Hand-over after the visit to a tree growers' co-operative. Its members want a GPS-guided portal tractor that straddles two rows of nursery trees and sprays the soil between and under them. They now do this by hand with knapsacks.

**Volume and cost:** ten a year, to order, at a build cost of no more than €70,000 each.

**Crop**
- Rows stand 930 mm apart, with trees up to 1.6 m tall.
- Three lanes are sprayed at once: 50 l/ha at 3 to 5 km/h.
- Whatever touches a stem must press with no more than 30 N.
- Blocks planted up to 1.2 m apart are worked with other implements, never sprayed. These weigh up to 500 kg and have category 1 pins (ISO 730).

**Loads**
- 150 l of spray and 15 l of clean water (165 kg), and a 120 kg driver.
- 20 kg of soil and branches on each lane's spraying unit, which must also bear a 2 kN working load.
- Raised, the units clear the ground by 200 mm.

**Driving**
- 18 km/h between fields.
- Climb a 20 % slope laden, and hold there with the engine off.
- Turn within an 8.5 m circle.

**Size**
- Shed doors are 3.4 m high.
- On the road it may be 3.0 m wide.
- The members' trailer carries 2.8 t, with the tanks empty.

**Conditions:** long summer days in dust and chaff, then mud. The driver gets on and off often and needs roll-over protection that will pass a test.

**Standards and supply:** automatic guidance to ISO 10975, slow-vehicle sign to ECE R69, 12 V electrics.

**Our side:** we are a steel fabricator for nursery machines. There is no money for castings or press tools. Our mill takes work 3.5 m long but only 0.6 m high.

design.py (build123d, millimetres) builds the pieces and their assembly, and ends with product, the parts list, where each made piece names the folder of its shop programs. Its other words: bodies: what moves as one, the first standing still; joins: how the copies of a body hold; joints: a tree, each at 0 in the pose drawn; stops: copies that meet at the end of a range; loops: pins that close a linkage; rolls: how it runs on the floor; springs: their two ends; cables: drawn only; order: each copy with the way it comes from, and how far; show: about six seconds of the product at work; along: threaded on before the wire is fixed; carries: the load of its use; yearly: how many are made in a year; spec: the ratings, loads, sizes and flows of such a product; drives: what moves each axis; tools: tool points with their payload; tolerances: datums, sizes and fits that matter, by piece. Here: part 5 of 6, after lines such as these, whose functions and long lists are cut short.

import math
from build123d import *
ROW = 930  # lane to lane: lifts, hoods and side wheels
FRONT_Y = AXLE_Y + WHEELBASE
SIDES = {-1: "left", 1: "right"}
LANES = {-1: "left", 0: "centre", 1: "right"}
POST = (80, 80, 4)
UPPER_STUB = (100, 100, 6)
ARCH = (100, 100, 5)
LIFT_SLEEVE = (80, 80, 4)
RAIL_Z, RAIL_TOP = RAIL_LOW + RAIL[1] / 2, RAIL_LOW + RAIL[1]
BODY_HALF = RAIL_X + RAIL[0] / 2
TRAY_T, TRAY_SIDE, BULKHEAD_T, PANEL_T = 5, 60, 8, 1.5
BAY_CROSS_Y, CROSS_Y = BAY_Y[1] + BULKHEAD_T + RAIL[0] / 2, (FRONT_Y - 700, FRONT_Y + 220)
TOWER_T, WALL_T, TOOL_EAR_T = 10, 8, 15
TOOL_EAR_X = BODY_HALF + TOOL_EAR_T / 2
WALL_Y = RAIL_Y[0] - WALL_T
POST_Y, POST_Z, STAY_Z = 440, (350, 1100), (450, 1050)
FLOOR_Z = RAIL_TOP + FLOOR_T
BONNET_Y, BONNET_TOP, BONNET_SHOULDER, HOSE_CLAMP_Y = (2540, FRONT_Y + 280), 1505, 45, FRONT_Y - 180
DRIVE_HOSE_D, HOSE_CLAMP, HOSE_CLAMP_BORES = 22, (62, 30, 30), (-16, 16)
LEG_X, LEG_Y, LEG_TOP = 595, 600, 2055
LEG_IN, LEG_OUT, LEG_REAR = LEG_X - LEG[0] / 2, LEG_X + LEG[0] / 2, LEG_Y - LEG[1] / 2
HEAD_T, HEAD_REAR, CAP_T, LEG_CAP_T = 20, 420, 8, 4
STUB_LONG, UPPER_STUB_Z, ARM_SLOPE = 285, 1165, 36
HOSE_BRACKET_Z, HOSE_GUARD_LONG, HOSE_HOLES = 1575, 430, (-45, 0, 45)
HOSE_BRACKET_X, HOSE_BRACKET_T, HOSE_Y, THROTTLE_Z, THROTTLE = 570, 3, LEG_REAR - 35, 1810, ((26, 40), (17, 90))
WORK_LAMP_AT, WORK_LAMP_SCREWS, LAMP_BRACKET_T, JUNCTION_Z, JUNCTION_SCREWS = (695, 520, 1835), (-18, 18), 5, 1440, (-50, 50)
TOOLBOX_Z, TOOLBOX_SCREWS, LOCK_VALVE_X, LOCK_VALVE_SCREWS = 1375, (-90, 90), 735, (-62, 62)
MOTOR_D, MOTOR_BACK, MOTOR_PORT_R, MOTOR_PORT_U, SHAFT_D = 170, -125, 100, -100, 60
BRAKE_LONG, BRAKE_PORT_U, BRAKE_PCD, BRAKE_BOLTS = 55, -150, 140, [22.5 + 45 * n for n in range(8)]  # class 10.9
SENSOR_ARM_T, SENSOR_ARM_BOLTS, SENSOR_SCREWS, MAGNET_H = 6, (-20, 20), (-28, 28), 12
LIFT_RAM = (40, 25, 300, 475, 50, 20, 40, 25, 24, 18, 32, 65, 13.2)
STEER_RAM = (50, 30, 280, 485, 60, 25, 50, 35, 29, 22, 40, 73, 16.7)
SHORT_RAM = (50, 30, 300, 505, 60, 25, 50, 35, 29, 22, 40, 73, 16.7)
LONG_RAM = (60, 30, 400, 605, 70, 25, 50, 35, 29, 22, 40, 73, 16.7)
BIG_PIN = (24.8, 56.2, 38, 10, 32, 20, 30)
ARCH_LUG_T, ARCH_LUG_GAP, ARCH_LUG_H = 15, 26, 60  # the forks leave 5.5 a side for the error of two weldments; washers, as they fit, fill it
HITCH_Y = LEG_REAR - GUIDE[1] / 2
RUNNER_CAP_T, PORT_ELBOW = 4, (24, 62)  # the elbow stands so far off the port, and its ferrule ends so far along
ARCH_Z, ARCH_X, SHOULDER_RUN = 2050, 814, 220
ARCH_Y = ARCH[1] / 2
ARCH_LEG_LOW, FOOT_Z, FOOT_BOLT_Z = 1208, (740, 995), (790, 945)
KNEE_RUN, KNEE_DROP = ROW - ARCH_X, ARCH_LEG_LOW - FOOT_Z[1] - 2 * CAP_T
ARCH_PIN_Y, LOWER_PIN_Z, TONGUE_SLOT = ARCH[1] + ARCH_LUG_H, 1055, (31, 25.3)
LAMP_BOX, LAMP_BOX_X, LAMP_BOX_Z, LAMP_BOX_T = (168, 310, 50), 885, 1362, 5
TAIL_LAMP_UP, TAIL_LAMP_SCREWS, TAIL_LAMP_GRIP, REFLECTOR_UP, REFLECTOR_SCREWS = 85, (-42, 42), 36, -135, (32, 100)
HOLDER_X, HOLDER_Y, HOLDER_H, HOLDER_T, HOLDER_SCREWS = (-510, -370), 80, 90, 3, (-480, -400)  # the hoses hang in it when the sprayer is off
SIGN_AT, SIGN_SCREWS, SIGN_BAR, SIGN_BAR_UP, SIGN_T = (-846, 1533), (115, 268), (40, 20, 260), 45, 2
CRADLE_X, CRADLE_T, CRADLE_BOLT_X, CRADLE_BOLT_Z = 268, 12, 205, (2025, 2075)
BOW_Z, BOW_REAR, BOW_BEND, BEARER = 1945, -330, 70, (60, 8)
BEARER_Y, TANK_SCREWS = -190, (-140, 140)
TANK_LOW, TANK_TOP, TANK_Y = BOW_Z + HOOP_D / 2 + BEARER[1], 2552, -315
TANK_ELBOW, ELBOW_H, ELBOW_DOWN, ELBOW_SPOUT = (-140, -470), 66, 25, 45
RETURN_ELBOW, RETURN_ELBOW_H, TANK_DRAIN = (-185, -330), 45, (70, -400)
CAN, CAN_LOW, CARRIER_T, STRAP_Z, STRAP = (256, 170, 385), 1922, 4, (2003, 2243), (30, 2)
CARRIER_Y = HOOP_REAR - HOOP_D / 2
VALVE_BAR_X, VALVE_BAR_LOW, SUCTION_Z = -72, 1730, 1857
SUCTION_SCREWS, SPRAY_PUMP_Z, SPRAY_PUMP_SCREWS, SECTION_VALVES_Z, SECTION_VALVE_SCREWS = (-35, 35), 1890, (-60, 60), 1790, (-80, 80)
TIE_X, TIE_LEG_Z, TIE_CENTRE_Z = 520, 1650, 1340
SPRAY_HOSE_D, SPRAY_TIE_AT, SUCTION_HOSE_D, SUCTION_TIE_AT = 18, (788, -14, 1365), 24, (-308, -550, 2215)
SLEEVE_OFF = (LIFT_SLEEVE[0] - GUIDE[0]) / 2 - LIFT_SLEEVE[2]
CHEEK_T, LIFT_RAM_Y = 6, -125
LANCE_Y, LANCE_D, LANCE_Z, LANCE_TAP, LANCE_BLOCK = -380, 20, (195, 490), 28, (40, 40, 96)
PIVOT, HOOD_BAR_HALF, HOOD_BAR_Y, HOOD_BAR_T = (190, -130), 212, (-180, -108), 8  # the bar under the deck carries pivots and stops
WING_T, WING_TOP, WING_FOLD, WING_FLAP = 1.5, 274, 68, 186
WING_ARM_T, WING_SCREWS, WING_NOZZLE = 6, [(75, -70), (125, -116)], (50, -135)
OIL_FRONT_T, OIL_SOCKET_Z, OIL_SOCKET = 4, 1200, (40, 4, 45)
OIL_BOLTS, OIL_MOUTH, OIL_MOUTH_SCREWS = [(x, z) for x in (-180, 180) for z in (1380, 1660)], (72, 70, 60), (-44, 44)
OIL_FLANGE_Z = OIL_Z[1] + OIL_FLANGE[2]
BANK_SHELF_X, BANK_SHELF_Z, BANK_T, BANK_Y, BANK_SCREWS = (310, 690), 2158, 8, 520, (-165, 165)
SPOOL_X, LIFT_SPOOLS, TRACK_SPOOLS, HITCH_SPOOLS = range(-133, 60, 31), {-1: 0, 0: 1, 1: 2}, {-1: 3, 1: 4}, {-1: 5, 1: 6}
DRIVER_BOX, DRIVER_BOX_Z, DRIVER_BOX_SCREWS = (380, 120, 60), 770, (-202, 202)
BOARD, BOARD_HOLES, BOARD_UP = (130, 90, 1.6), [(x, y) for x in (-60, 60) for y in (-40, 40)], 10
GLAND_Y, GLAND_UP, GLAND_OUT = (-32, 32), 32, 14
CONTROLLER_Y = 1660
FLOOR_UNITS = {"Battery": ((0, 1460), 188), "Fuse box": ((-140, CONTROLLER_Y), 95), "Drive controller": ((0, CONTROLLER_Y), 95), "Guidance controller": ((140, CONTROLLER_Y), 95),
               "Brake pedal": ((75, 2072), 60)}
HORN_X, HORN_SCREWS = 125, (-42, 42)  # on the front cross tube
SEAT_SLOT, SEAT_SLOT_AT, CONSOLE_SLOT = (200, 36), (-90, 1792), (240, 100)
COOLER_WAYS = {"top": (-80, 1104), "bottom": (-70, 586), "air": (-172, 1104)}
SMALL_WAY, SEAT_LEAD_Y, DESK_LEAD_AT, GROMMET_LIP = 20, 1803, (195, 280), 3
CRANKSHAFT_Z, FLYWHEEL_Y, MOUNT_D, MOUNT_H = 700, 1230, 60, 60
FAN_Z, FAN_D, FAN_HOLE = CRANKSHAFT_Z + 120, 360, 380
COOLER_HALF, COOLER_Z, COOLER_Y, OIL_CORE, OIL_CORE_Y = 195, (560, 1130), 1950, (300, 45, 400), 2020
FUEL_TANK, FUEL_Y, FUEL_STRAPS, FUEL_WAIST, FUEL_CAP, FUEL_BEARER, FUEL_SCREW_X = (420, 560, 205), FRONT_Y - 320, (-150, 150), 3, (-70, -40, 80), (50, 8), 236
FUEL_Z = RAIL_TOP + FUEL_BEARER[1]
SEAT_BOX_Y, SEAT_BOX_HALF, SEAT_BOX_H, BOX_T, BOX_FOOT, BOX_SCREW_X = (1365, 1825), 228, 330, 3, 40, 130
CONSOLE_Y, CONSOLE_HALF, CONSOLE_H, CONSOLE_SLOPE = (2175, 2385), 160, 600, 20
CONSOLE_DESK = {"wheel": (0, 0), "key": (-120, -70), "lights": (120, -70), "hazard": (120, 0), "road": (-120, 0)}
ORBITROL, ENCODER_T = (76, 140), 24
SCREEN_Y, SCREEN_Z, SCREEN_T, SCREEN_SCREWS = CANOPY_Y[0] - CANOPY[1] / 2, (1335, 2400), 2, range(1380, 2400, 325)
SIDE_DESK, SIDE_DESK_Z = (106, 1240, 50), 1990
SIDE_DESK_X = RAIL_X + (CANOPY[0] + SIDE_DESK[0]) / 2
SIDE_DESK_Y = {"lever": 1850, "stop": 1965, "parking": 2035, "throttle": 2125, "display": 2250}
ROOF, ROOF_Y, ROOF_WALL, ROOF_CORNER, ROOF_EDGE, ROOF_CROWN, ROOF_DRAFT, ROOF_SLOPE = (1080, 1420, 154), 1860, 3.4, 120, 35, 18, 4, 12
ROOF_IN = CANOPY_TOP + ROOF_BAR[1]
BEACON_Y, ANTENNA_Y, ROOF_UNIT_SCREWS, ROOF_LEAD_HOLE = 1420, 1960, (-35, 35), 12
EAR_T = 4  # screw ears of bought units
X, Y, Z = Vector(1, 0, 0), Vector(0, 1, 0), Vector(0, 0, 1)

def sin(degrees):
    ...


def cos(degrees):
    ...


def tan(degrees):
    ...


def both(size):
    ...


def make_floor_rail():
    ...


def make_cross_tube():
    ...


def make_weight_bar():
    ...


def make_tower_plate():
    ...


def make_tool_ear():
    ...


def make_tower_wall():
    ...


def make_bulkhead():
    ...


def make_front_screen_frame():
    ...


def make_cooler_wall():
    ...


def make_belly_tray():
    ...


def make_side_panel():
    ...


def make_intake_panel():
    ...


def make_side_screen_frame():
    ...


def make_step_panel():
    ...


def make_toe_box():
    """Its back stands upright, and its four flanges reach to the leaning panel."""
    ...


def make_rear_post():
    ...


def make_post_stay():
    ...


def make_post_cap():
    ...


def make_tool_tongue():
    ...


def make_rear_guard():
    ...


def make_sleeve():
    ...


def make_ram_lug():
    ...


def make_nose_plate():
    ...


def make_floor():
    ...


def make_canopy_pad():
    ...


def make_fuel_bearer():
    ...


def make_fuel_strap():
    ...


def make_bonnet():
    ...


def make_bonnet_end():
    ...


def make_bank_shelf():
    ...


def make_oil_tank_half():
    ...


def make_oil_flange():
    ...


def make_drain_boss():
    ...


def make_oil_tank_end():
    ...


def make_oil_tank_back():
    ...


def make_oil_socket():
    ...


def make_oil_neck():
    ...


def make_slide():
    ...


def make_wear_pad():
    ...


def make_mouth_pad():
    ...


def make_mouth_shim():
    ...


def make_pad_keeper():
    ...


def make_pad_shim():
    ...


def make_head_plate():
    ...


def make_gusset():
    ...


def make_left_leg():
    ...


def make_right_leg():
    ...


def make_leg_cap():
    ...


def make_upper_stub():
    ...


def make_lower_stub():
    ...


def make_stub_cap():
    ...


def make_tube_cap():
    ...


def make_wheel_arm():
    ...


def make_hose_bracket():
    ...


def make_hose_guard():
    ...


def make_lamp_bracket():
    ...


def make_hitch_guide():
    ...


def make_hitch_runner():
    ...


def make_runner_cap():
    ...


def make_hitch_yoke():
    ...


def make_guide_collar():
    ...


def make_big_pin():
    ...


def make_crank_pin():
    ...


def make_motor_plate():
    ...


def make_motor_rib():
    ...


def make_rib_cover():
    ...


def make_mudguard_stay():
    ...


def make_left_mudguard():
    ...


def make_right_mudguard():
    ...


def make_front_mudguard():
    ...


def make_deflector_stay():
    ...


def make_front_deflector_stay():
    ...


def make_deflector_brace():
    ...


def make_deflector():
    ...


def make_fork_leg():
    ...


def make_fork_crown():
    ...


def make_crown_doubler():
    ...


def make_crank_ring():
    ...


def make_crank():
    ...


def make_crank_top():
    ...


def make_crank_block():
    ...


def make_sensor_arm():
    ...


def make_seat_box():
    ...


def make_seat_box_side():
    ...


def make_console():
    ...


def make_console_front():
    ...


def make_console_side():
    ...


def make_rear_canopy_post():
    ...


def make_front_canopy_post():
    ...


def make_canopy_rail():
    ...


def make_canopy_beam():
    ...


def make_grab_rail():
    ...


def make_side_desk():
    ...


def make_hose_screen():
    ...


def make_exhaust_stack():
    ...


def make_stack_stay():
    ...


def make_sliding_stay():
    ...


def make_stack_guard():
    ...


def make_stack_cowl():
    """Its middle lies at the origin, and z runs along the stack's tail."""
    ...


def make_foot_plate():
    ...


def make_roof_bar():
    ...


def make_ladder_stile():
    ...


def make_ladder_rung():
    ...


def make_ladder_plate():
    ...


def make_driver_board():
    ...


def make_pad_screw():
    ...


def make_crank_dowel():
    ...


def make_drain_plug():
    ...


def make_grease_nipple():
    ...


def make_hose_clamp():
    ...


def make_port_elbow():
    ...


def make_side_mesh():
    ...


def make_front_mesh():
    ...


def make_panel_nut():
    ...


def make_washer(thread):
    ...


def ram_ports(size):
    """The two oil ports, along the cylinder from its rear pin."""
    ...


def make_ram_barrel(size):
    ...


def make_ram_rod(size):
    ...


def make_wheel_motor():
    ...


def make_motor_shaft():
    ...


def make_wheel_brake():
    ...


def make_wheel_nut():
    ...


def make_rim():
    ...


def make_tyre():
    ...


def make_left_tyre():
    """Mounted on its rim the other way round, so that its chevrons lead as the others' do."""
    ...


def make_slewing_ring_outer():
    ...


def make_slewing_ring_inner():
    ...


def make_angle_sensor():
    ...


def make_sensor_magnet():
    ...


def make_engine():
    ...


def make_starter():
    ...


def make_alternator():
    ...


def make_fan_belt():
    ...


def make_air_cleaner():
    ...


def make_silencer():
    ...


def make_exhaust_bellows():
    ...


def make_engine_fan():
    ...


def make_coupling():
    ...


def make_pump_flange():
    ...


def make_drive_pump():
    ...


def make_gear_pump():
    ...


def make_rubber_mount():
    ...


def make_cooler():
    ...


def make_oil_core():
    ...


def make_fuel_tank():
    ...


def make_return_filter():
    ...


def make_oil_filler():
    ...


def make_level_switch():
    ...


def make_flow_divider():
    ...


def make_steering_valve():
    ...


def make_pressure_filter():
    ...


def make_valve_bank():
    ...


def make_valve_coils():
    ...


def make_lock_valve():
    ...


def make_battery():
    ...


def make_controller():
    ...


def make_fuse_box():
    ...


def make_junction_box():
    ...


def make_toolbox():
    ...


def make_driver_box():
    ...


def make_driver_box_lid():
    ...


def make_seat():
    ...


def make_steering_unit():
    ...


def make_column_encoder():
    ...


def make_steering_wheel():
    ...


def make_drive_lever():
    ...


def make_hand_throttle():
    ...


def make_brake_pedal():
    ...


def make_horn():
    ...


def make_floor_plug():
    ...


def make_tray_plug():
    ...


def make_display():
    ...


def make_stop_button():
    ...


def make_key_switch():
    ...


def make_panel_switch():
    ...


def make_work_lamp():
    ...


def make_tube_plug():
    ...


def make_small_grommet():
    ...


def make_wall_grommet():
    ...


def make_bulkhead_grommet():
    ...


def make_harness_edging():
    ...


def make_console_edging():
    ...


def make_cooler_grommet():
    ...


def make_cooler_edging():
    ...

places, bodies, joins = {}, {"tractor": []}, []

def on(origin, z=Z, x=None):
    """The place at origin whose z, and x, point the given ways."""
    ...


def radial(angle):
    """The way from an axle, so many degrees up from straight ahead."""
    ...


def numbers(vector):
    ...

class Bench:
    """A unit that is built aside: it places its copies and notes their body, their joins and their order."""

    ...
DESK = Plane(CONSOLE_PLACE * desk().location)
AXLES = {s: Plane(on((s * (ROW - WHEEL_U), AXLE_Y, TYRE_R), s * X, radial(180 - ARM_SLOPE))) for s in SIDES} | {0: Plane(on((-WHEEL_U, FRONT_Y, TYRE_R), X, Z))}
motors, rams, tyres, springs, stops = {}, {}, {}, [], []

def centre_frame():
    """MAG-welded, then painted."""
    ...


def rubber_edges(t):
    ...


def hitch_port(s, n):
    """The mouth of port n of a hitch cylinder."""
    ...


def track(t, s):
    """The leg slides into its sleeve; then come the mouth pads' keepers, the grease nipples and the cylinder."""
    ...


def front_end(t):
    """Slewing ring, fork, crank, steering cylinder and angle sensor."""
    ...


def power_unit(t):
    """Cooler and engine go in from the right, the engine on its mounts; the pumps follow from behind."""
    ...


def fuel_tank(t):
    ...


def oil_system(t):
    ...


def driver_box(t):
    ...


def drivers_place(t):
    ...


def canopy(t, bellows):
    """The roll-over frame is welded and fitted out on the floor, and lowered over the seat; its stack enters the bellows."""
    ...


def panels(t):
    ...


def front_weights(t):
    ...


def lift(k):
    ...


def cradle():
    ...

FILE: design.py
def sprayer():
    b = Bench("sprayer")
    top = ARCH_X - SHOULDER_RUN
    beam = b.put("Arch beam", on((-top, ARCH_Y, ARCH_Z), X, Z))
    spots = [(s * CRADLE_BOLT_X, z) for s in SIDES for z in CRADLE_BOLT_Z]
    b.step([b.copy("Beam spacer", on((x, 0, z), Y), weld=beam) for x, z in spots], -Y, 110)
    legs, shoulders = {}, {}
    for s in SIDES:
        down = Vector(s, 0, -1).normalized()
        shoulders[s] = b.put("Arch shoulder", on((s * top, ARCH_Y, ARCH_Z), down, Vector(s, 0, 1)), down, weld=beam)
        legs[s] = b.put("Arch leg", on((s * ARCH_X, ARCH_Y, ARCH_LEG_LOW), Z, s * X), -Z, weld=shoulders[s])
        b.lugs("Arch lug", (s * TOOL_EAR_X, ARCH[1], ARCH_Z), Y, X, ARCH_LUG_T, ARCH_LUG_GAP, beam)
        b.put("Lamp box", on((s * LAMP_BOX_X, -LAMP_BOX_T, LAMP_BOX_Z), Y, -X), -Y, weld=legs[s])
    b.put("Arch lug", on((0, ARCH_Y + ARCH_LUG_T / 2, ARCH_Z + ARCH[0] / 2), -Y), Z, weld=beam)  # lifting eye: off the tractor the sprayer hangs from it
    legs[0] = b.put("Arch centre leg", (0, ARCH_Y, FOOT_Z[1] + CAP_T), -Z, weld=beam)
    b.lugs("Arch lug", (0, ARCH[1], LOWER_PIN_Z), Y, X, ARCH_LUG_T, ARCH_LUG_GAP, legs[0])
    for k in LANES:
        above = legs[k]
        if k:
            cap = b.put("Tube cap", (k * ARCH_X, ARCH_Y, ARCH_LEG_LOW - CAP_T), -Z, weld=above)
            up = Vector(-k * KNEE_RUN, 0, KNEE_DROP)
            above = b.put("Arch knee", on((k * ROW, ARCH_Y, FOOT_Z[1] + CAP_T), up, Vector(-k * KNEE_DROP, 0, -KNEE_RUN)), -Z, weld=cap)
        cap = b.put("Tube cap", (k * ROW, ARCH_Y, FOOT_Z[1]), -Z, weld=above)
        foot = b.put("Arch foot", (k * ROW, ARCH_Y, FOOT_Z[0]), -Z, weld=cap)
        b.step([b.copy("Foot spacer", on((k * ROW + SLEEVE_OFF - LIFT_SLEEVE[0] / 2, ARCH_Y, z), X), weld=foot) for z in FOOT_BOLT_Z], X, 90)
    sign = Vector(SIGN_AT[0], -SIGN_BAR[1], SIGN_AT[1])
    b.put("Sign bar", sign + Vector(0, SIGN_BAR[1] / 2, SIGN_BAR_UP), -Y, weld=legs[-1])

    holder = Vector(0, HOLDER_Y, ARCH_Z + ARCH[0] / 2 + HOLDER_T)
    b.put("Hose holder", holder, Z)
    b.bolts("M6x8", [holder + Vector(x, -25) for x in HOLDER_SCREWS], Z)
    b.put("Sign", on(sign, -Y), -Y)
    b.bolts("M8x16", [sign + Vector(0, -SIGN_T, z) for z in SIGN_SCREWS], -Y)
    for s in SIDES:
        lamp, reflector = (Vector(s * LAMP_BOX_X, -LAMP_BOX_T, LAMP_BOX_Z + up) for up in (TAIL_LAMP_UP, REFLECTOR_UP))
        b.step([b.copy(piece, on(lamp, -Y)) for piece in ("Tail lamp", "Indicator")], -Y)
        b.bolts("M4x40", [lamp + Vector(x, -TAIL_LAMP_GRIP) for x in TAIL_LAMP_SCREWS], -Y, kind="Cap screw")
        b.put("Reflector", on(reflector, -Y), -Y)
        b.bolts("M4x12", [reflector + Vector(0, -8, z) for z in REFLECTOR_SCREWS], -Y, kind="Cap screw")
    b.eared("Spray pump", on((0, 0, SPRAY_PUMP_Z), -Y, Z), SPRAY_PUMP_SCREWS[1], "M5x10")
    b.step([b.copy(piece, on((ARCH_Y, ARCH_Y, SECTION_VALVES_Z), X, Z)) for piece in ("Section valves", "Dosing valve")], X)
    b.bolts("M5x10", [(ARCH_Y + EAR_T, ARCH_Y, SECTION_VALVES_Z + z) for z in SECTION_VALVE_SCREWS], X)
    frame, carrier = cradle()
    b.fit(frame, -Y, 140)
    b.bolts("M12x130", [(x, -CRADLE_T, z) for x, z in spots], -Y)
    b.nuts("M12", [(x, ARCH[1], z) for x, z in spots], Y)
    valve = Vector(VALVE_BAR_X, CARRIER_Y, SUCTION_Z)
    b.step([b.copy("Suction valve", valve), b.copy("Valve lever", valve)], Y)
    b.bolts("M6x16", [valve + Vector(0, -CARRIER_T, z) for z in SUCTION_SCREWS], -Y)
    b.step([b.copy("Spray tank", (0, TANK_Y, TANK_LOW)), b.copy("Tank lid", (0, TANK_Y - 60, TANK_TOP)), b.copy("Tank elbow", (*TANK_ELBOW, TANK_TOP)),
            b.copy("Return elbow", (*RETURN_ELBOW, TANK_TOP)), b.copy("Drain cock", (*TANK_DRAIN, TANK_LOW))], Z, 360)
    b.bolts("M8x16", [(x, BEARER_Y, TANK_LOW - BEARER[1]) for x in TANK_SCREWS], -Z)
    can = Vector(0, CARRIER_Y - CARRIER_T - CAN[1] / 2, CAN_LOW)
    b.step([b.copy("Water can", can, rests=carrier), b.copy("Can cap", can + Vector(65, 0, CAN[2] + 28))], Z, 360)
    for k in LANES:
        b.fit(lift(k), -Y, 360)
        middle, half = k * ROW + SLEEVE_OFF, LIFT_SLEEVE[0] / 2 + CHEEK_T
        b.bolts("M12x110", [(middle - half, ARCH_Y, z) for z in FOOT_BOLT_Z], -X)
        b.nuts("M12", [(middle + half, ARCH_Y, z) for z in FOOT_BOLT_Z], X)
    ties = [((ARCH_X, TIE_LEG_Z), Z, legs[1]), ((0, TIE_CENTRE_Z), Z, legs[0])]
    for s in SIDES:
        ties += [((s * TIE_X, ARCH_Z), X, beam), ((s * (top + SHOULDER_RUN / 2), ARCH_Z - SHOULDER_RUN / 2), Vector(s, 0, -1), shoulders[s])]
    for (x, z), along, round_it in ties:
        b.put("Hose tie", on((x, ARCH_Y, z), along, Y.cross(along)), "tied", tie=round_it)
    for s in SIDES:
        b.put("Spray hose tie", on((s * SPRAY_TIE_AT[0], *SPRAY_TIE_AT[1:]), Z, -Y), "tied")
    for z in both(30):
        b.put("Suction hose tie", on(Vector(SUCTION_TIE_AT) + Z * z, Z, -Y), "tied")
    return b


tractor = Bench("tractor")
tractor.fit(centre_frame())

rubber_edges(tractor)
exhaust = power_unit(tractor)
for hand in SIDES:
    track(tractor, hand)
front_end(tractor)
fuel_tank(tractor)
oil_system(tractor)
driver_box(tractor)
panels(tractor)
drivers_place(tractor)
canopy(tractor, exhaust)
front_weights(tractor)
tractor.fit(sprayer(), -Y, 260)
for x, z, way in ((-TOOL_EAR_X, ARCH_Z, -X), (TOOL_EAR_X, ARCH_Z, X), (0, LOWER_PIN_Z, -X)):
    tractor.step([tractor.copy("Washer M24", on((x + s * TOOL_EAR_T / 2, ARCH_PIN_Y, z), s * X)) for s in SIDES], Z, 80)
    tractor.pin(BIG_PIN, (x, ARCH_PIN_Y, z), way)


# Hoses and cables
# Their crimped ends, tees and plugs are left out but for the hitches' elbows and restrictors, and a motor's range line and case drain are one twin hose
#
# Oil. The drive pump (closed loop, 105 l/min, reliefs at 250 bar) feeds the flow divider, and this the three wheel motors, through hoses in
# burst sleeves; its charge pump draws from the tank, and its 20 bar release the three spring brakes and shift the motors to their fast range.
# Gear pump 1 (33 l/min) feeds the steering through the pressure filter: the steering unit and the guidance valve lie in parallel on the steering cylinder,
# the guidance valve behind an isolating valve that is shut without current.
# Gear pump 2 (24 l/min, 180 bar) feeds the valve bank. Each cylinder has its own spool and flow regulator: the lifts 4.6 l/min, the tracks 3.8,
# the hitches 7.5; the rest goes back. A lift's spool has a float position, in which the hood lies on its skid by its own weight and follows the soil up and down.
# Its lowering side is relieved at 10 bar, so a hood that is held presses with 1.6 kN at most and still rides up a bump. In reverse the controller lifts the hoods.
# The bank's return and the drive pump's case oil pass the cooler; the steering's return and the motors' drains join them ahead of the return filter.
# Spray. Tank, dip tube, suction valve and strainer, pump, flow meter, three section valves, three nozzles a hood. The pump runs steadily, and the dosing valve
# lets the surplus back through the return elbow, whose venturi jet stirs the tank with 2.7 l/min at least. It sets 1 to 4 bar, or 0.64 to 1.27 l/min:
# 50 l/ha from 2.7 to 5.5 km/h. Outside these speeds the display warns, and below 2 km/h the sections shut.
#
# Supply: one rail, 12 V, from the battery (95 Ah) and the alternator (60 A), through the isolator and the fuses of the fuse box.
# Each lead has its own return to the earth bar in the fuse box; the battery's minus goes to that bar, to the engine block and to the frame.
#   starter           200 A  35 mm2, solenoid from the key switch, only with the drive lever in neutral
#   glow plugs         50 A  10 mm2, 4 x 11 A from the glow relay, timed from the key switch
#   drive controller   25 A  pump coils 2 x 1.6 A, lock, range and brake release 3 x 1.8 A, valve bank 2.5 A a coil, governor actuator 3 A, engine stop solenoid 1.5 A;
#                            inputs: drive lever, brake pedal, parking switch, hand throttle, wheel speed, seat switch, engine senders, fuel and oil level,
#                            spray flow; 5 V, 0.3 A for the sensors
#   guidance            5 A  display 1 A; antenna, angle sensor and column encoder on 5 V, 0.2 A; CAN to the drive controller
#   guidance valves     5 A  through the safety relay and the road switch: steering valve 2.5 A and isolating valve 1.5 A, both switched by the guidance controller
#   driver board       10 A  spray pump 3 A, section valves 3 x 0.5 A and dosing valve 1 A (pulsed) on low-side MOSFETs, switched by the drive controller,
#                            which doses by flow and wheel speed
#   lamps              10 A  from the light switch: headlamps 2 x 1.5 A, tail lamps 2 x 0.4 A, beacon 0.8 A; from the pedal's switch: stop lamps 2 x 0.4 A
#   signals            10 A  from the stalk and the hazard switch, through the flasher: indicators 4 x 0.4 A; from the stalk: horn 3 A
# The pedal brakes by taking the pump back to neutral; its end switch, the parking switch and an empty seat drop the brake release.
# The drive controller holds speeding up to 1 m/s2, and cuts the speed with the steering angle to keep 0.25 g sideways; the laden machine tips at 0.52 g, and at 0.41 g without its sprayer.
# Backward, laden, it tips at 0.46 g; in reverse the brakes give 0.26 g and the motors 0.2 g at most. Facing up 25 % the steered wheel keeps 3 kN, and 1.5 kN at 1 m/s2.
# Reverse is held to 1 m/s in the slow range. There the orifices of the pump's servo stop the machine at 0.7 m/s2, with or without current,
# and an orifice in the brake release lets the springs set the brakes only after those 1.5 s; the pedal brakes harder only going forward.
# Guidance drops out, and its isolating valve shuts, when the encoder sees the steering wheel turn 10 degrees, when the seat is left, and with the road switch (ISO 10975).
# Stop: the button's two contacts hold the safety relay in the fuse box. When it drops, the pump coils, the brake release, the valve bank, the guidance valves,
# the driver board and the engine's fuel solenoid lose their supply: the pump goes to neutral and the springs set the brakes.

cables = []
HOSE, YELLOW_HOSE, LEAD = "black rubber", "#e0d850 plastic", "#202024 plastic"
LOW_ROW, HIGH_ROW, LEAD_ROW = 1176, 1204, 1236  # heights between the rails, all on the left, away from the exhaust


def cable(d, finish, *way):
    """way: corners, which are rounded, and before them the name of the body that carries them."""
    corners, body = [], "tractor"
    for item in way:
        if isinstance(item, str):
            body = item
        else:
            corners.append((body, Vector(item)))
    runs = [b - a for (_, a), (_, b) in zip(corners, corners[1:])]
    reach = [0] + [tan(come.get_angle(go) / 2) for come, go in zip(runs, runs[1:])] + [0]
    room = [run.length / (a + b + 1e-9) for run, a, b in zip(runs, reach, reach[1:])]
    through = [(*corners[0], runs[0])]
    for n, (body, corner) in enumerate(corners[1:-1]):
        back = min(room[n], room[n + 1], 10 * d) * reach[n + 1]
        through += [(body, corner - runs[n].normalized() * back, runs[n]), (body, corner + runs[n + 1].normalized() * back, runs[n + 1])]
    through.append((*corners[-1], runs[-1]))
    apart = [row for row, after in zip(through, through[1:]) if (row[1] - after[1]).length > 2] + through[-1:]
    cables.append({"d": d, "finish": finish, "through": [[body, [round(v, 1) for v in at], numbers(heading.normalized())] for body, at, heading in apart]})


def port(barrel, size, n, lead):
    """The last two corners of a hose to port n of a cylinder."""
    piece, number = barrel.rsplit("-", 1)
    plane = Plane(places[piece][int(number) - 1])
    return [plane.from_local_coords((ram_ports(size)[n], 0, size[4] / 2 + up)) for up in (10 + lead, 10)]


def motor_port(k, n, lead):
    return [AXLES[k].from_local_coords((MOTOR_PORT_R + out, 24 * n, MOTOR_PORT_U)) for out in (lead, 0)]


def spool(number, n, face, lead):
    """The first two corners of a hose from a port in the valve bank's rear (-1) or front (1) face."""
    x, z = sum(BANK_SHELF_X) / 2 + SPOOL_X[number], BANK_SHELF_Z + BANK_T + 18 + 26 * n
    return [(x, BANK_Y + face * (45 + out), z) for out in (0, lead)]


def to_leg(s, x, z, out):
    """From the tower round a level loop, which takes up the track's travel, to the front of a side leg."""
    return [(s * 300, 930 + out, z), (s * 420, 1130 + out, z), f"{SIDES[s]} leg", (s * (x + 110), 1050 + out, z), (s * x, 715, z)]


def drive_hoses():
    def brake_port(k, lead):
        return [AXLES[k].from_local_coords((MOTOR_PORT_R + out, 0, BRAKE_PORT_U)) for out in (lead, 0)]

    for s in SIDES:
        cable(28, HOSE, (s * 57, 1020, CRANKSHAFT_Z), (s * 150, 1020, CRANKSHAFT_Z), (s * 84, 1020, 1725), (s * 84, 920, 1725))
        for n, start, z, low in ((-1, s * 64, 1960, 910), (1, s * 24, 1990, 1000)):  # elbows lean these loops forward, clear of the head plate
            x = LEG_X + HOSE_CLAMP_BORES[n > 0]
            cable(DRIVE_HOSE_D, HOSE, (start, 895, 1815), (start, 895, 1855), (start, 1015, z), *to_leg(s, x, z, 0)[1:], (s * x, 715, low), *motor_port(s, -s * n, 200))
        cable(8, HOSE, (s * 90, 850, 1815), (s * 90, 900, 1925), *to_leg(s, 556, 1925, 0), (s * 556, 715, 850), *brake_port(s, 180))
        case = AXLES[s].origin + s * X * MOTOR_PORT_U + Z * MOTOR_D / 2
        cable(12, HOSE, (s * 80, 920, 1800), (s * 80, 1000, 1800), *to_leg(s, 595, 1870, 50)[:-1], (s * 595, 790, 1870), (s * 595, 742, 1090), case + Z * 150, case)
    held = lambda x, z: [(x, HOSE_CLAMP_Y + y, z) for y in (-130, 170)]
    for n, z in ((-1, 1078), (1, 1103)):
        x, y, beside, lane = 15 * n - 15, 1050 - 12 * n, 13 * n - 298, 11.5 * n - 142.5
        cable(DRIVE_HOSE_D, HOSE, (x, 920, 1730), (x, y, 1730), (lane, y, LOW_ROW), (lane, 2080, LOW_ROW), (-153, 2300, z), (-153, 2480, z), (-277, FRONT_Y - 490, z + 10),
              *held(-BODY_HALF - PANEL_T - HOSE_CLAMP[2] / 2, RAIL_Z + HOSE_CLAMP_BORES[n > 0]),
              (beside, FRONT_Y + 290, RAIL_Z + HOSE_CLAMP_BORES[n > 0]), (beside, FRONT_Y + 290, 1030), "fork", (beside, FRONT_Y + 24 * n, 1000), *motor_port(0, -n, 230))
    case = AXLES[0].origin + X * MOTOR_PORT_U + Y * MOTOR_D / 2
    for d, start, lane, z, end in ((12, (-55, 1718), -113, 1100, [(-275, FRONT_Y + 150, 975), case + Y * 70, case]), (8, (-72, 1718), -102, 1086, [(-320, FRONT_Y + 60, 975), *brake_port(0, 200)])):
        x = -292 - d if d > 10 else -315
        cable(d, HOSE, (start[0], 920, start[1]), (start[0], 1085, start[1]), (lane, 1085, LOW_ROW), (lane, 2100, LOW_ROW), (-132, 2300, z), (-132, 2480, z), (x, FRONT_Y - 490, z - 14), *held(x, RAIL_Z),
              (x + 6, FRONT_Y + 325, RAIL_Z), (x + 6, FRONT_Y + 325, 990), "fork", *end)


def service_hoses():
    cable(OIL_SOCKET[0], HOSE, (0, WALL_Y + OIL_SOCKET[2], OIL_SOCKET_Z), (0, 1008, OIL_SOCKET_Z), (-175, 950, 1030), (-175, 920, CRANKSHAFT_Z), (-45, 920, CRANKSHAFT_Z))
    cable(20, HOSE, (-175, 934, 850), (-175, 1110, 850), (-140, 1110, 650), (-57, 1110, 650))  # to the charge pump
    cable(16, HOSE, (-20, 990, 775), (-20, 990, 900), (-68, 925, 980), (-87, 921, 1101))  # the drive pump's case oil joins the return to the cooler
    cable(10, HOSE, (57, 1120, 660), (125, 1120, 660), (112, 1065, 1000), (45, 985, 1400), (45, 985, 1722), (45, 920, 1722))  # charge pressure opens the brakes and shifts the motors
    cable(18, HOSE, (-90, 850, 1575), (-90, 850, 1650), (100, 860, 1650), (181, 934, 1650))  # the steering's return
    cable(12, HOSE, (100, 890, 1770), (140, 890, 1770), (180, 917, 1770))  # drains of motors and brakes
    cable(18, HOSE, (45, 920, CRANKSHAFT_Z), (110, 920, CRANKSHAFT_Z), (150, 965, 1300), (135, 965, 1560), (135, 900, 1560))
    cable(18, HOSE, (90, 860, 1560), (-30, 860, 1560))
    # Pressure and return of the valve bank, one each side of the oil tank
    cable(24, HOSE, (45, 840, CRANKSHAFT_Z), (130, 840, CRANKSHAFT_Z), (125, 520, 1050), (192, 480, 1350), (192, 470, 1740), (185, 390, 1900), (185, 390, 2260), (480, 370, 2260), (592, 370, 2206), (592, 462, 2206))
    core = lambda x: [(x, OIL_CORE_Y - 80, LOW_ROW), (x, OIL_CORE_Y, LOW_ROW), (x, OIL_CORE_Y, FAN_Z + OIL_CORE[2] / 2)]
    cable(24, HOSE, (628, 570, 2245), (628, 770, 2245), (0, 620, 2245), (-185, 390, 2200), (-185, 390, 1900), (-192, 470, 1740), (-192, 480, 1350), (-110, 520, 1050), (-90, 850, 1075),
          (-84, 1000, 1130), (-84, 1130, LOW_ROW), *core(-84))
    cable(24, HOSE, *core(-58)[::-1], (-58, 1140, LOW_ROW), (183, 1000, 1330), (180, 910, 1820), (180, 740, 1820), (OIL_MOUTH[0], 690, OIL_FLANGE_Z + 22), (OIL_MOUTH[0], 612, OIL_FLANGE_Z + 22))
    for n, (dx, dy) in enumerate((x, y) for x in (-16, 16) for y in (-16, 16)):  # steering unit: pressure, return, left, right
        x, lane, under = -142 + 17 * n, -176 + 14 * n, lambda deep: DESK.from_local_coords((dx, dy, -deep))
        cable(13, HOSE, (x, 850, 1465), (x, 850, 1330), (lane, 1000, HIGH_ROW), (lane, 2060, HIGH_ROW), (dx - 30, sum(CONSOLE_Y) / 2 + dy, HIGH_ROW), (dx - 10, sum(CONSOLE_Y) / 2 + dy, 1400), under(250), under(ENCODER_T + ORBITROL[1]))
    for n in (0, 1):
        x, lane = -70 + 20 * n, -120 + 14 * n
        cable(13, HOSE, (x, 850, 1465), (x, 850, 1330), (lane, 1000, HIGH_ROW), (lane, 2060, HIGH_ROW), (135 + 15 * n, 2330, 1075), (135 + 15 * n, 2480, 1075), (-85 - 30 * n, CROSS_Y[0] + 100 + 100 * n, 1120),
              "steering barrel", *port(rams["steering"][0], STEER_RAM, n, 130))
    # Engine: coolant, air from the cold side, fuel feed and return
    (x, z), tank = COOLER_WAYS["top"], COOLER_Y - 45
    cable(30, HOSE, (x, 1735, 960), (x, 1735, z), (x, tank, z))
    x, z = COOLER_WAYS["bottom"]
    cable(30, HOSE, (x, 1790, z), (x, tank, z))
    x, z = COOLER_WAYS["air"]
    cable(50, HOSE, (x, 1335, 990), (x, 1430, 990), (x, 1700, z), (x, 1880, z))
    for n in (0, 1):
        lane, x, y = -92 + 11 * n, 162 + 11 * n, 1600 + 22 * n
        cable(10, HOSE, (x, FUEL_Y - 210, FUEL_Z), (x, FUEL_Y - 210, 1092), (x, 2330, 1092), (lane, 2080, HIGH_ROW), (lane, y + 60, HIGH_ROW), (-124, y, 1100), (-124, y, 850))


def cylinder_hoses():
    for s, side in SIDES.items():
        for n in (0, 1):
            cable(12, HOSE, *spool(TRACK_SPOOLS[s], n, 1, 55 + 30 * (s > 0)), *port(rams[side + " leg"][0], LONG_RAM, n if s > 0 else 1 - n, 60 + 24 * n))
            x, valve_x, top = s * (HOSE_BRACKET_X + HOSE_HOLES[1 + n]), s * (LOCK_VALVE_X - 20 + 40 * n), UPPER_STUB_Z + UPPER_STUB[1] / 2
            start = spool(HITCH_SPOOLS[s], n, -1, 60 + 75 * (s < 0))
            across = [(-300, 410, 2150 + 16 * n), (-400, 330, 2060 + 16 * n)] if s < 0 else [(440 + 20 * n, 320, 2060)]
            cable(12, HOSE, *start, *across, side + " leg", (x + s * 60, 340, 2040), (x, HOSE_Y, 1980), (x, HOSE_Y, 1566), (x, HOSE_Y, 1520), (valve_x, HOSE_Y - 40, 1470), (valve_x, HOSE_Y - 5, top + 50), (valve_x, 520, top + 50))
            ferrule = hitch_port(s, n) + Vector(-s * PORT_ELBOW[0], 0, PORT_ELBOW[1])
            past = [(valve_x, 425, top + 20), (ferrule.X, 425, 1130), (ferrule.X, 425, 950)] if n else [(valve_x, HITCH_Y, top + 20)]
            cable(12, HOSE, side + " leg", (valve_x, 520, top + 20), *past, ferrule + Z * 50, ferrule)
        for d, long in THROTTLE:  # the one-way restrictor in the outer hose, and its ferrules
            cable(d, "zinc steel", side + " leg", *[(s * (HOSE_BRACKET_X + HOSE_HOLES[2]), HOSE_Y, THROTTLE_Z + z) for z in both(long)])
    for k, lane in LANES.items():
        for n in (0, 1):
            y, start = 35 + 14 * n, spool(LIFT_SPOOLS[k], n, -1, 200)
            ram = port(rams[lane + " lift"][0], LIFT_RAM, n, 45)
            if k:
                over = [(k * 360, 130, 2150 + 12 * n)] + [(k * 450, 125 + 12 * n, 1985), (k * 640, y, 1925), (k * 752, y, 1770), (k * 752, y, 1130)]
                aside = k * (ROW - 62)
            else:
                over = [(-100, 240, 2180 + 12 * n), (-62, 130 + 14 * n, 1950), (-62, y, 1700), (-62, y, 1230)]
                aside = -62
            cable(10, HOSE, *start, *over, (aside - k * 40, 16 * n - 42, 1080), (aside, ram[0].Y, ram[0].Z), *ram)


def spray_hoses():
    spout = Vector(*TANK_ELBOW, TANK_TOP + ELBOW_H)
    down = Vector(-cos(ELBOW_DOWN), 0, -sin(ELBOW_DOWN))
    valve_y = CARRIER_Y + 36
    tied = [Vector(SUCTION_TIE_AT) + Z * z for z in (110, 15, -15, -90)]
    cable(SUCTION_HOSE_D, YELLOW_HOSE, spout + down * ELBOW_SPOUT, spout + down * 120, (-310, -500, 2500), *tied, (-312, -630, 2000), (-260, valve_y, SUCTION_Z), (VALVE_BAR_X - 25, valve_y, SUCTION_Z))
    cable(18, "#6a6e74 plastic", (VALVE_BAR_X + 115, valve_y, SUCTION_Z), (120, valve_y, SUCTION_Z), (170, -300, 1920), (0, -190, 1890), (-160, -170, 1890), (-160, -50, 1890), (-95, -50, 1890))
    cable(14, HOSE, (-62, -50, 1846), (-62, -50, 1700), (90, -50, 1620), (75, 50, 1650), (75, 50, 1722))
    (x, y), z = RETURN_ELBOW, TANK_TOP + RETURN_ELBOW_H
    cable(14, YELLOW_HOSE, (75, 130, 1820), (75, 190, 1820), (-90, 190, 2300), (x, 60, z), (x, y + 40, z))
    clip = Vector(VALVE_BAR_X - 20, valve_y, SUCTION_Z - 22)  # the keeper of the suction hose's coupling hangs in a loop
    cable(5, "white plastic", clip, clip + Vector(0, 0, -45), clip + Vector(-36, 0, -45), clip + Vector(-36, 0, 5), clip + Vector(-5, 0, 5))
    knee = ARCH_X - SHOULDER_RUN / 2, ARCH_Z - SHOULDER_RUN / 2
    for k, lane in LANES.items():
        x = k * ROW
        if k:
            proud = -38 if k < 0 else -12
            way = [(75, 85, 1765 + 12 * k), (75, 250 + 25 * (k < 0), 1765 + 12 * k), (k * 120, 170, 2130), (k * 330, 40, 2170), (k * 430, -12, 2120), (k * TIE_X, -12, 2055), (k * knee[0], -12, knee[1]),
                   (k * 785, proud, 1860 if k < 0 else 1790), (k * 803, proud, 1600), (k * 790, proud, 1510), *[(k * SPRAY_TIE_AT[0], SPRAY_TIE_AT[1], SPRAY_TIE_AT[2] + z) for z in (65, 0, -175)], (k * 800, -25, 1130)]
        else:
            way = [(75, 15, 1760), (75, -50, 1760), (28, -12, 1560), (24, -12, 1250)]
        loop = [(x - 10, -90, 1135), (x - 62, -240, 1100), (x - 75, -245, 880), (x - 110, -260, 600)] if k < 1 else [(x - 70, -120, 1080), (x - 110, -240, 880), (x - 140, -260, 560)]
        cable(SPRAY_HOSE_D, HOSE, *way, *loop, lane + " lift", (x + 25, -410, 530), (x + 36, -425, 340), (x, -406, 240), (x, -406, LANCE_Z[0] - 38))
        for s, side in SIDES.items():
            nozzle = Vector(x + s * (PIVOT[0] + WING_NOZZLE[0]), PIVOT[1] + WING_NOZZLE[1], WING_TOP - WING_T + 20)
            cable(6, "#d8dce4 plastic", lane + " lift", (x + s * 26, LANCE_Y, LANCE_Z[0] - 36), (x + s * 65, LANCE_Y, LANCE_Z[0] - 36), (x + s * 85, -390, 300),
                  f"{lane} hood {side} wing", nozzle + Vector(-s * 50, -45, 19), nozzle + Z * 19, nozzle)


def harness():
    plug_y, plug_z, (slot_x, slot_y) = CONTROLLER_Y + 48, FLOOR_Z + 60, SEAT_SLOT_AT
    under = lambda x: slot_x + 0.4 * x  # where the lead from a plug at x lies under the floor

    def lane(x, to=None, z=LEAD_ROW):
        """From a plug under the seat down through the floor, and along under it to y = to."""
        down = [(x, plug_y, plug_z), (x, plug_y, plug_z + 50), (under(x), slot_y, plug_z + 50), (under(x), slot_y, RAIL_TOP + 2), (under(x), slot_y, z)]
        return down + [(under(x), to, z)] * bool(to)

    def console(x, spot, deep):
        end = [DESK.from_local_coords((*spot, -deep - more)) for more in (70, 0)]
        cable(6, LEAD, *lane(x, 2150), (0.7 * spot[0], sum(CONSOLE_Y) / 2 + 0.3 * spot[1], LEAD_ROW), (0.7 * spot[0], sum(CONSOLE_Y) / 2 + 0.3 * spot[1], 1400), *end)

    def roof(x, post, y):
        behind = SCREEN_Y - 8
        cable(5, LEAD, *lane(x, 1165), (post + 30, 1165, 1320), (post, behind, 1400), (post, behind, 2795), (post, 1300, 2795), (post + 20, 1380, 2860), (0, y, 2860), (0, y, ROOF_IN + ROOF_WALL))

    post_y, post_z = FLOOR_UNITS["Battery"][0][1] + 55, FLOOR_Z + 190
    fuses = CONTROLLER_Y - 70
    cable(10, "red plastic", (-145, post_y, post_z), (-145, post_y, post_z + 45), (-185, fuses, post_z + 45), (-185, fuses, plug_z))
    cable(10, LEAD, (145, post_y, post_z), (145, post_y, post_z + 45), (-60, slot_y, post_z + 45), (-60, slot_y, 1205), (-80, 1690, 1150), (-80, 1690, 960))
    cable(7, LEAD, (139, post_y, post_z), (139, post_y, post_z + 40), (-110, fuses + 15, post_z + 40), (-110, fuses + 15, plug_z))
    (_, earth_y), earth_x = FLOOR_UNITS["Battery"]  # the frame's earth lies under one of the battery's screws
    cable(7, LEAD, (151, post_y, post_z), (151, post_y, post_z + 40), (earth_x, earth_y, post_z + 40), (earth_x, earth_y, FLOOR_Z + 2 * EAR_T))
    cable(10, "red plastic", *lane(-140, z=1150), (-128, 1530, 1100), (-128, 1530, 785), (-140, 1430, 785))
    cable(7, "red plastic", *lane(-128, z=1150), (-135, 1740, 1060), (-135, 1740, 976))
    cable(7, "red plastic", *lane(-134, z=1160), (-80, 1560, 1100), (-80, 1560, 960))  # glow plugs
    for x, high in ((-40, 25), (102, 70)):  # supply and CAN of the two controllers
        cable(7, LEAD, (-95, plug_y - 23 - high / 3, plug_z), (-95, plug_y - 23 - high / 3, plug_z + high), (x, plug_y - 12, plug_z + high), (x, plug_y - 12, plug_z))
    cable(5, LEAD, (42, plug_y - 12, plug_z), (42, plug_y - 12, plug_z + 90), (0, SEAT_LEAD_Y, 1500), (0, SEAT_LEAD_Y, FLOOR_Z + SEAT_BOX_H + BOX_T + 75))
    for x, unit, deep in ((-176, "road", 45), (-164, "key", 45), (-153, "lights", 45), (-146, "hazard", 45)):
        console(x, CONSOLE_DESK[unit], deep)
    console(-158, (-44, 0), 0)  # up the column to the stalk
    console(170, (44, 0), ENCODER_T)
    (x, y), _ = FLOOR_UNITS["Brake pedal"]
    cable(6, LEAD, *lane(30, 1980), (x, y, LEAD_ROW), (x, y, FLOOR_Z))
    # One loom lies in the side desk, with a branch to each control
    x, z, loom, low = DESK_LEAD_AT[0], FLOOR_Z + DESK_LEAD_AT[1], SIDE_DESK_X - 38, SIDE_DESK_Z - 38
    cable(10, LEAD, (36, plug_y, plug_z), (36, plug_y, z), (x, 1500, z), (x, SEAT_BOX_Y[0] + 8, z), (x, SEAT_BOX_Y[0] - 8, z), (x, 1315, z), (SIDE_DESK_X - 70, 1300, z + 90), (SIDE_DESK_X - 70, 1300, low - 110), (loom, 1330, low - 30), (loom, 1450, low),
          (loom, SIDE_DESK_Y["display"] - 70, low), (SIDE_DESK_X, SIDE_DESK_Y["display"], low - 8), (SIDE_DESK_X, SIDE_DESK_Y["display"], SIDE_DESK_Z))
    for unit, r in (("lever", 21), ("stop", 10), ("parking", 10), ("throttle", 20)):
        cable(5, LEAD, (loom, SIDE_DESK_Y[unit] - 40, low), (loom, SIDE_DESK_Y[unit], low), (SIDE_DESK_X - r, SIDE_DESK_Y[unit], low))
    roof(-117, -190, BEACON_Y)
    roof(160, -184, ANTENNA_Y)
    nose = lambda x, y: [(x, 2340, 1114), (x, CROSS_Y[0] + 70, 1114), (185, y - 60, 1240), (189, y, 1263), (226, y + 70, 1294), (x + 82, FRONT_Y - 15, 1296)]
    cable(5, LEAD, *lane(150, 2150), *nose(142, FUEL_Y - 50), (0, FRONT_Y, 1335), (0, FRONT_Y, RAIL_TOP + SENSOR_ARM_T + 18))
    cable(5, LEAD, *lane(-122, 2150), *nose(149, FUEL_Y - 30), (HORN_X, CROSS_Y[1] - 100, 1292), (HORN_X, CROSS_Y[1] - 22, 1292))
    cable(5, LEAD, *lane(18, 2150), (156, 2340, 1114), (156, FUEL_Y - 245, 1114), (156, FUEL_Y - 245, FUEL_Z))
    cable(6, LEAD, *lane(110, 1100), (-90, 960, 1350), (-90, 917, 1380), (-90, 917, 1425))
    cable(6, LEAD, (-90, 938, 1445), (-90, 965, 1445), (-90, 965, 1595), (-90, 938, 1595))
    cable(6, LEAD, *lane(118, 1110), (-120, 985, 1370), (-132, 985, 1545), (-132, 940, 1545))  # isolating valve
    cable(8, LEAD, *lane(6, z=1160), (-135, 1572, 1120), (-135, 1572, 850))  # senders, governor and stop solenoid
    for s in SIDES:
        cable(6, LEAD, *lane(8 * s - 18, 1120), (s * 70, 1120, 1130), (s * 80, 1091, 900), (s * 80, 1091, 822))
    for k in LANES:
        cable(6, LEAD, *lane(-38 + 6 * k, 1130), (k * 50, 1110, 1760), (k * 50, 975, 1760))
    # Through the tower wall to the tool
    wall = lambda x, dx, dz: [*lane(x, 1060), (-180 + dx, 960, 1400), (-180 + dx, 900, 1820 + dz), (-180 + dx, 740, 1820 + dz)]
    cable(5, LEAD, *wall(-2, 14, -10), (-OIL_MOUTH[0], 715, 1810), (-OIL_MOUTH[0], 715, OIL_FLANGE_Z + 25))
    cable(5, LEAD, *wall(12, 4, -12), (-150, 400, 1810), (-130, 260, 1790), (75, 210, 1690), (110, 110, 1690), (75, 110, 1760), (75, 110, 1798))  # flow meter
    gland = lambda end, n, lead: [(POST[0] / 2 + up, POST_Y + GLAND_Y[n], DRIVER_BOX_Z + end * out)
                                  for up, out in ((GLAND_UP, DRIVER_BOX[0] / 2 + GLAND_OUT + lead), (GLAND_UP, BOARD[0]), (BOARD_UP + 6, BOARD[0] / 2 - 10))]
    for n, x in enumerate((-106, 42)):  # supply and control of the driver board
        cable(8, LEAD, *lane(x, 1125), (70 + 12 * n, 1080, 1130), (70 + 12 * n, 1080, 900), (90 + 12 * n, 640, 900), (90 + 12 * n, 560, 515), *gland(-1, 1 - n, 70 + 12 * n))
    cable(8, LEAD, *gland(1, 0, 40)[::-1], (70, 200, 1130), (66, 110, 1300), (66, 100, 1600), (140, -20, 1700), (150, -50, SPRAY_PUMP_Z), (100, -50, SPRAY_PUMP_Z))
    cable(8, LEAD, *gland(1, 1, 35)[::-1], (120, 440, 1000), (110, 360, 1010), (80, 200, 1140), (78, 120, 1300), (140, 110, 1680), (140, 50, 1680), (140, 50, 1725))
    cable(5, LEAD, (140, 70, 1745), (140, 108, 1745), (140, 108, 1801))  # on to the dosing valve
    cable(10, LEAD, *lane(-6, 1090), (195, 1080, 1400), (195, 980, 2130), (330, 800, 2280), (400, 640, 2270), (400, BANK_Y + 14, 2270))
    for s in SIDES:
        lamp = Vector(s * LAMP_BOX_X, -LAMP_BOX_T, LAMP_BOX_Z + TAIL_LAMP_UP)
        cable(6, LEAD, *wall(-95 + 5 * s, 6 * s - 6, 8), (-170, 400, 1820), (s * 120, 130, 1900), (s * 320, 112, 1975), (s * 560, 108, 2040), (s * ARCH_X, 108, 1800), (s * LAMP_BOX_X, 108, 1600), lamp + Y * 70, lamp)
        x, y, z = WORK_LAMP_AT
        cable(6, LEAD, *lane(-85 + 2 * s, 1075), (s * 205, 1075, 1500), (s * 205, 960, 2015), *to_leg(s, 634, 2015, 0), (s * 660, 700, 1870), (s * x, 600, 1770), (s * x, y + 24, 1765), (s * x, y + 24, z - 36))
    box = lambda dx: [(LEG_X + dx, LEG_REAR - 25, JUNCTION_Z - 55 - lead) for lead in (40, 0)]
    cable(6, LEAD, *lane(24, 1060), (170, 1060, 1500), (170, 980, 1905), *to_leg(1, 634, 1905, 0), (634, 715, 1400), (670, 690, 1345), (670, 470, 1345), *box(20))
    sensor = AXLES[1].origin + X * MOTOR_PORT_U + radial(60) * MOTOR_D / 2
    cable(5, LEAD, "right leg", *box(-20)[::-1], (530, 520, 1300), (535, 700, 900), (600, 1050, 680), sensor + radial(60) * 70, sensor)


drive_hoses()
service_hoses()
cylinder_hoses()
spray_hoses()
harness()


def copies(piece, shape):
    return [place * shape for place in places[piece]]


if __name__ == "__main__":
    assembly = Compound(children=[
        *copies("Tower wall", make_tower_wall()),  # Tower wall
        *copies("Floor rail", make_floor_rail()),  # Floor rail
        *copies("Cross tube", make_cross_tube()),  # Cross tube
        *copies("Ram lug", make_ram_lug()),  # Ram lug
        *copies("Nose plate", make_nose_plate()),  # Nose plate
        *copies("Weight bar", make_weight_bar()),  # Weight bar
        *copies("Tower plate", make_tower_plate()),  # Tower plate
        *copies("Tool ear", make_tool_ear()),  # Tool ear
        *copies("Sleeve", make_sleeve()),  # Sleeve
        *copies("Bank shelf", make_bank_shelf()),  # Bank shelf
        *copies("Bulkhead", make_bulkhead()),  # Bulkhead
        *copies("Cooler wall", make_cooler_wall()),  # Cooler wall
        *copies("Canopy pad", make_canopy_pad()),  # Canopy pad
        *copies("Belly tray", make_belly_tray()),  # Belly tray
        *copies("Post stay", make_post_stay()),  # Post stay
        *copies("Rear post", make_rear_post()),  # Rear post
        *copies("Post cap", make_post_cap()),  # Post cap
        *copies("Tool tongue", make_tool_tongue()),  # Tool tongue
        *copies("Rear guard", make_rear_guard()),  # Rear guard
        *copies("Floor", make_floor()),  # Floor
        *copies("Wall grommet", make_wall_grommet()),  # Wall grommet
        *copies("Bulkhead grommet", make_bulkhead_grommet()),  # Bulkhead grommet
        *copies("Harness edging", make_harness_edging()),  # Harness edging
        *copies("Console edging", make_console_edging()),  # Console edging
        *copies("Cooler grommet", make_cooler_grommet()),  # Cooler grommet
        *copies("Cooler edging", make_cooler_edging()),  # Cooler edging
        *copies("Floor plug", make_floor_plug()),  # Floor plug
        *copies("Tray plug", make_tray_plug()),  # Tray plug
        *copies("Engine", make_engine()),  # Engine
        *copies("Starter", make_starter()),  # Starter
        *copies("Alternator", make_alternator()),  # Alternator
        *copies("Fan belt", make_fan_belt()),  # Fan belt
        *copies("Air cleaner", make_air_cleaner()),  # Air cleaner
        *copies("Silencer", make_silencer()),  # Silencer
        *copies("Exhaust bellows", make_exhaust_bellows()),  # Exhaust bellows
        *copies("Engine fan", make_engine_fan()),  # Engine fan
        *copies("Coupling", make_coupling()),  # Coupling
        *copies("Pump flange", make_pump_flange()),  # Pump flange
        *copies("Cooler", make_cooler()),  # Cooler
        *copies("Oil core", make_oil_core()),  # Oil core
        *copies("Fuel tank", make_fuel_tank()),  # Fuel tank
        *copies("Fuel bearer", make_fuel_bearer()),  # Fuel bearer
        *copies("Fuel strap", make_fuel_strap()),  # Fuel strap
        *copies("Rubber mount", make_rubber_mount()),  # Rubber mount
        *copies("Drive pump", make_drive_pump()),  # Drive pump
        *copies("Gear pump", make_gear_pump()),  # Gear pump
        *copies("Left leg", make_left_leg()),  # Left leg
        *copies("Leg cap", make_leg_cap()),  # Leg cap
        *copies("Head plate", make_head_plate()),  # Head plate
        *copies("Slide", make_slide()),  # Slide
        *copies("Gusset", make_gusset()),  # Gusset
        *copies("Upper stub", make_upper_stub()),  # Upper stub
        *copies("Tube cap", make_tube_cap()),  # Tube cap
        *copies("Lower stub", make_lower_stub()),  # Lower stub
        *copies("Stub cap", make_stub_cap()),  # Stub cap
        *copies("Wheel arm", make_wheel_arm()),  # Wheel arm
        *copies("Motor plate", make_motor_plate()),  # Motor plate
        *copies("Motor rib", make_motor_rib()),  # Motor rib
        *copies("Rib cover", make_rib_cover()),  # Rib cover
        *copies("Mudguard stay", make_mudguard_stay()),  # Mudguard stay
        *copies("Deflector stay", make_deflector_stay()),  # Deflector stay
        *copies("Front deflector stay", make_front_deflector_stay()),  # Front deflector stay
        *copies("Deflector brace", make_deflector_brace()),  # Deflector brace
        *copies("Deflector", make_deflector()),  # Deflector
        *copies("Hitch guide", make_hitch_guide()),  # Hitch guide
        *copies("Hose bracket", make_hose_bracket()),  # Hose bracket
        *copies("Hose guard", make_hose_guard()),  # Hose guard
        *copies("Tube plug", make_tube_plug()),  # Tube plug
        *copies("Lamp bracket", make_lamp_bracket()),  # Lamp bracket
        *copies("Wear pad", make_wear_pad()),  # Wear pad
        *copies("Mouth pad", make_mouth_pad()),  # Mouth pad
        *copies("Pad shim", make_pad_shim()),  # Pad shim
        *copies("Mouth shim", make_mouth_shim()),  # Mouth shim
        *copies("Pad keeper", make_pad_keeper()),  # Pad keeper
        *copies("Grease nipple", make_grease_nipple()),  # Grease nipple

        *copies("Pad screw", make_pad_screw()),  # Pad screw
        *copies("Small grommet", make_small_grommet()),  # Small grommet
        *copies("Wheel motor", make_wheel_motor()),  # Wheel motor
        *copies("Motor shaft", make_motor_shaft()),  # Motor shaft
        *copies("Wheel brake", make_wheel_brake()),  # Wheel brake
        *copies("Wheel nut", make_wheel_nut()),  # Wheel nut
        *copies("Tyre", make_tyre()),  # Tyre
        *copies("Rim", make_rim()),  # Rim
        *copies("Left tyre", make_left_tyre()),  # Left tyre
        *copies("Left rim", make_rim()),  # Left rim
        *copies("Left mudguard", make_left_mudguard()),  # Left mudguard
        *copies("Work lamp", make_work_lamp()),  # Work lamp
        *copies("Lock valve", make_lock_valve()),  # Lock valve
        *copies("Toolbox", make_toolbox()),  # Toolbox
        *copies("Guide collar", make_guide_collar()),  # Guide collar
        *copies("Hitch yoke", make_hitch_yoke()),  # Hitch yoke
        *copies("Hitch runner", make_hitch_runner()),  # Hitch runner
        *copies("Runner cap", make_runner_cap()),  # Runner cap
        *copies("Port elbow", make_port_elbow()),  # Port elbow
        *copies("Hitch cylinder barrel", make_ram_barrel(SHORT_RAM)),  # Hitch cylinder barrel
        *copies("Hitch cylinder rod", make_ram_rod(SHORT_RAM)),  # Hitch cylinder rod
        *copies("Big pin", make_big_pin()),  # Big pin
        *copies("Track cylinder barrel", make_ram_barrel(LONG_RAM)),  # Track cylinder barrel
        *copies("Track cylinder rod", make_ram_rod(LONG_RAM)),  # Track cylinder rod
        *copies("Right leg", make_right_leg()),  # Right leg
        *copies("Right mudguard", make_right_mudguard()),  # Right mudguard
        *copies("Junction box", make_junction_box()),  # Junction box
        *copies("Fork crown", make_fork_crown()),  # Fork crown
        *copies("Crown doubler", make_crown_doubler()),  # Crown doubler
        *copies("Fork leg", make_fork_leg()),  # Fork leg
        *copies("Slewing ring outer", make_slewing_ring_outer()),  # Slewing ring outer
        *copies("Slewing ring inner", make_slewing_ring_inner()),  # Slewing ring inner
        *copies("Front mudguard", make_front_mudguard()),  # Front mudguard
        *copies("Crank ring", make_crank_ring()),  # Crank ring
        *copies("Crank", make_crank()),  # Crank
        *copies("Crank block", make_crank_block()),  # Crank block
        *copies("Crank top", make_crank_top()),  # Crank top
        *copies("Sensor magnet", make_sensor_magnet()),  # Sensor magnet
        *copies("Steering cylinder barrel", make_ram_barrel(STEER_RAM)),  # Steering cylinder barrel
        *copies("Steering cylinder rod", make_ram_rod(STEER_RAM)),  # Steering cylinder rod
        *copies("Crank pin", make_crank_pin()),  # Crank pin
        *copies("Crank dowel", make_crank_dowel()),  # Crank dowel
        *copies("Sensor arm", make_sensor_arm()),  # Sensor arm
        *copies("Angle sensor", make_angle_sensor()),  # Angle sensor
        *copies("Horn", make_horn()),  # Horn
        *copies("Oil tank back", make_oil_tank_back()),  # Oil tank back
        *copies("Oil tank half", make_oil_tank_half()),  # Oil tank half
        *copies("Oil tank end", make_oil_tank_end()),  # Oil tank end
        *copies("Oil socket", make_oil_socket()),  # Oil socket
        *copies("Drain boss", make_drain_boss()),  # Drain boss
        *copies("Oil flange", make_oil_flange()),  # Oil flange
        *copies("Oil neck", make_oil_neck()),  # Oil neck
        *copies("Level switch", make_level_switch()),  # Level switch
        *copies("Oil filler", make_oil_filler()),  # Oil filler
        *copies("Return filter", make_return_filter()),  # Return filter
        *copies("Drain plug", make_drain_plug()),  # Drain plug
        *copies("Flow divider", make_flow_divider()),  # Flow divider
        *copies("Steering valve", make_steering_valve()),  # Steering valve
        *copies("Pressure filter", make_pressure_filter()),  # Pressure filter
        *copies("Valve bank", make_valve_bank()),  # Valve bank
        *copies("Valve coils", make_valve_coils()),  # Valve coils
        *copies("Driver box", make_driver_box()),  # Driver box
        *copies("Driver board", make_driver_board()),  # Driver board
        *copies("Driver box lid", make_driver_box_lid()),  # Driver box lid
        *copies("Side panel", make_side_panel()),  # Side panel
        *copies("Intake panel", make_intake_panel()),  # Intake panel
        *copies("Step panel", make_step_panel()),  # Step panel
        *copies("Toe box", make_toe_box()),  # Toe box
        *copies("Side mesh", make_side_mesh()),  # Side mesh
        *copies("Side screen frame", make_side_screen_frame()),  # Side screen frame
        *copies("Front mesh", make_front_mesh()),  # Front mesh
        *copies("Front screen frame", make_front_screen_frame()),  # Front screen frame
        *copies("Bonnet", make_bonnet()),  # Bonnet
        *copies("Bonnet end", make_bonnet_end()),  # Bonnet end
        *copies("Hose clamp", make_hose_clamp()),  # Hose clamp
        *copies("Battery", make_battery()),  # Battery
        *copies("Fuse box", make_fuse_box()),  # Fuse box
        *copies("Drive controller", make_controller()),  # Drive controller
        *copies("Guidance controller", make_controller()),  # Guidance controller
        *copies("Seat box", make_seat_box()),  # Seat box
        *copies("Seat box side", make_seat_box_side()),  # Seat box side
        *copies("Seat", make_seat()),  # Seat
        *copies("Console", make_console()),  # Console
        *copies("Console front", make_console_front()),  # Console front
        *copies("Console side", make_console_side()),  # Console side
        *copies("Stop button", make_stop_button()),  # Stop button
        *copies("Panel nut", make_panel_nut()),  # Panel nut
        *copies("Key switch", make_key_switch()),  # Key switch
        *copies("Panel switch", make_panel_switch()),  # Panel switch
        *copies("Hand throttle", make_hand_throttle()),  # Hand throttle
        *copies("Brake pedal", make_brake_pedal()),  # Brake pedal
        *copies("Drive lever", make_drive_lever()),  # Drive lever
        *copies("Display", make_display()),  # Display
        *copies("Steering unit", make_steering_unit()),  # Steering unit
        *copies("Column encoder", make_column_encoder()),  # Column encoder
        *copies("Steering wheel", make_steering_wheel()),  # Steering wheel
        *copies("Ladder stile", make_ladder_stile()),  # Ladder stile
        *copies("Ladder rung", make_ladder_rung()),  # Ladder rung
        *copies("Ladder plate", make_ladder_plate()),  # Ladder plate
        *copies("Canopy rail", make_canopy_rail()),  # Canopy rail
        *copies("Rear canopy post", make_rear_canopy_post()),  # Rear canopy post
        *copies("Front canopy post", make_front_canopy_post()),  # Front canopy post
        *copies("Canopy beam", make_canopy_beam()),  # Canopy beam
        *copies("Grab rail", make_grab_rail()),  # Grab rail
        *copies("Side desk", make_side_desk()),  # Side desk
        *copies("Hose screen", make_hose_screen()),  # Hose screen
        *copies("Exhaust stack", make_exhaust_stack()),  # Exhaust stack
        *copies("Stack stay", make_stack_stay()),  # Stack stay
        *copies("Sliding stay", make_sliding_stay()),  # Sliding stay
        *copies("Stay washer", make_washer(8)),  # Stay washer
        *copies("Stack guard", make_stack_guard()),  # Stack guard
        *copies("Stack cowl", make_stack_cowl()),  # Stack cowl
        *copies("Roof bar", make_roof_bar()),  # Roof bar
        *copies("Foot plate", make_foot_plate()),  # Foot plate
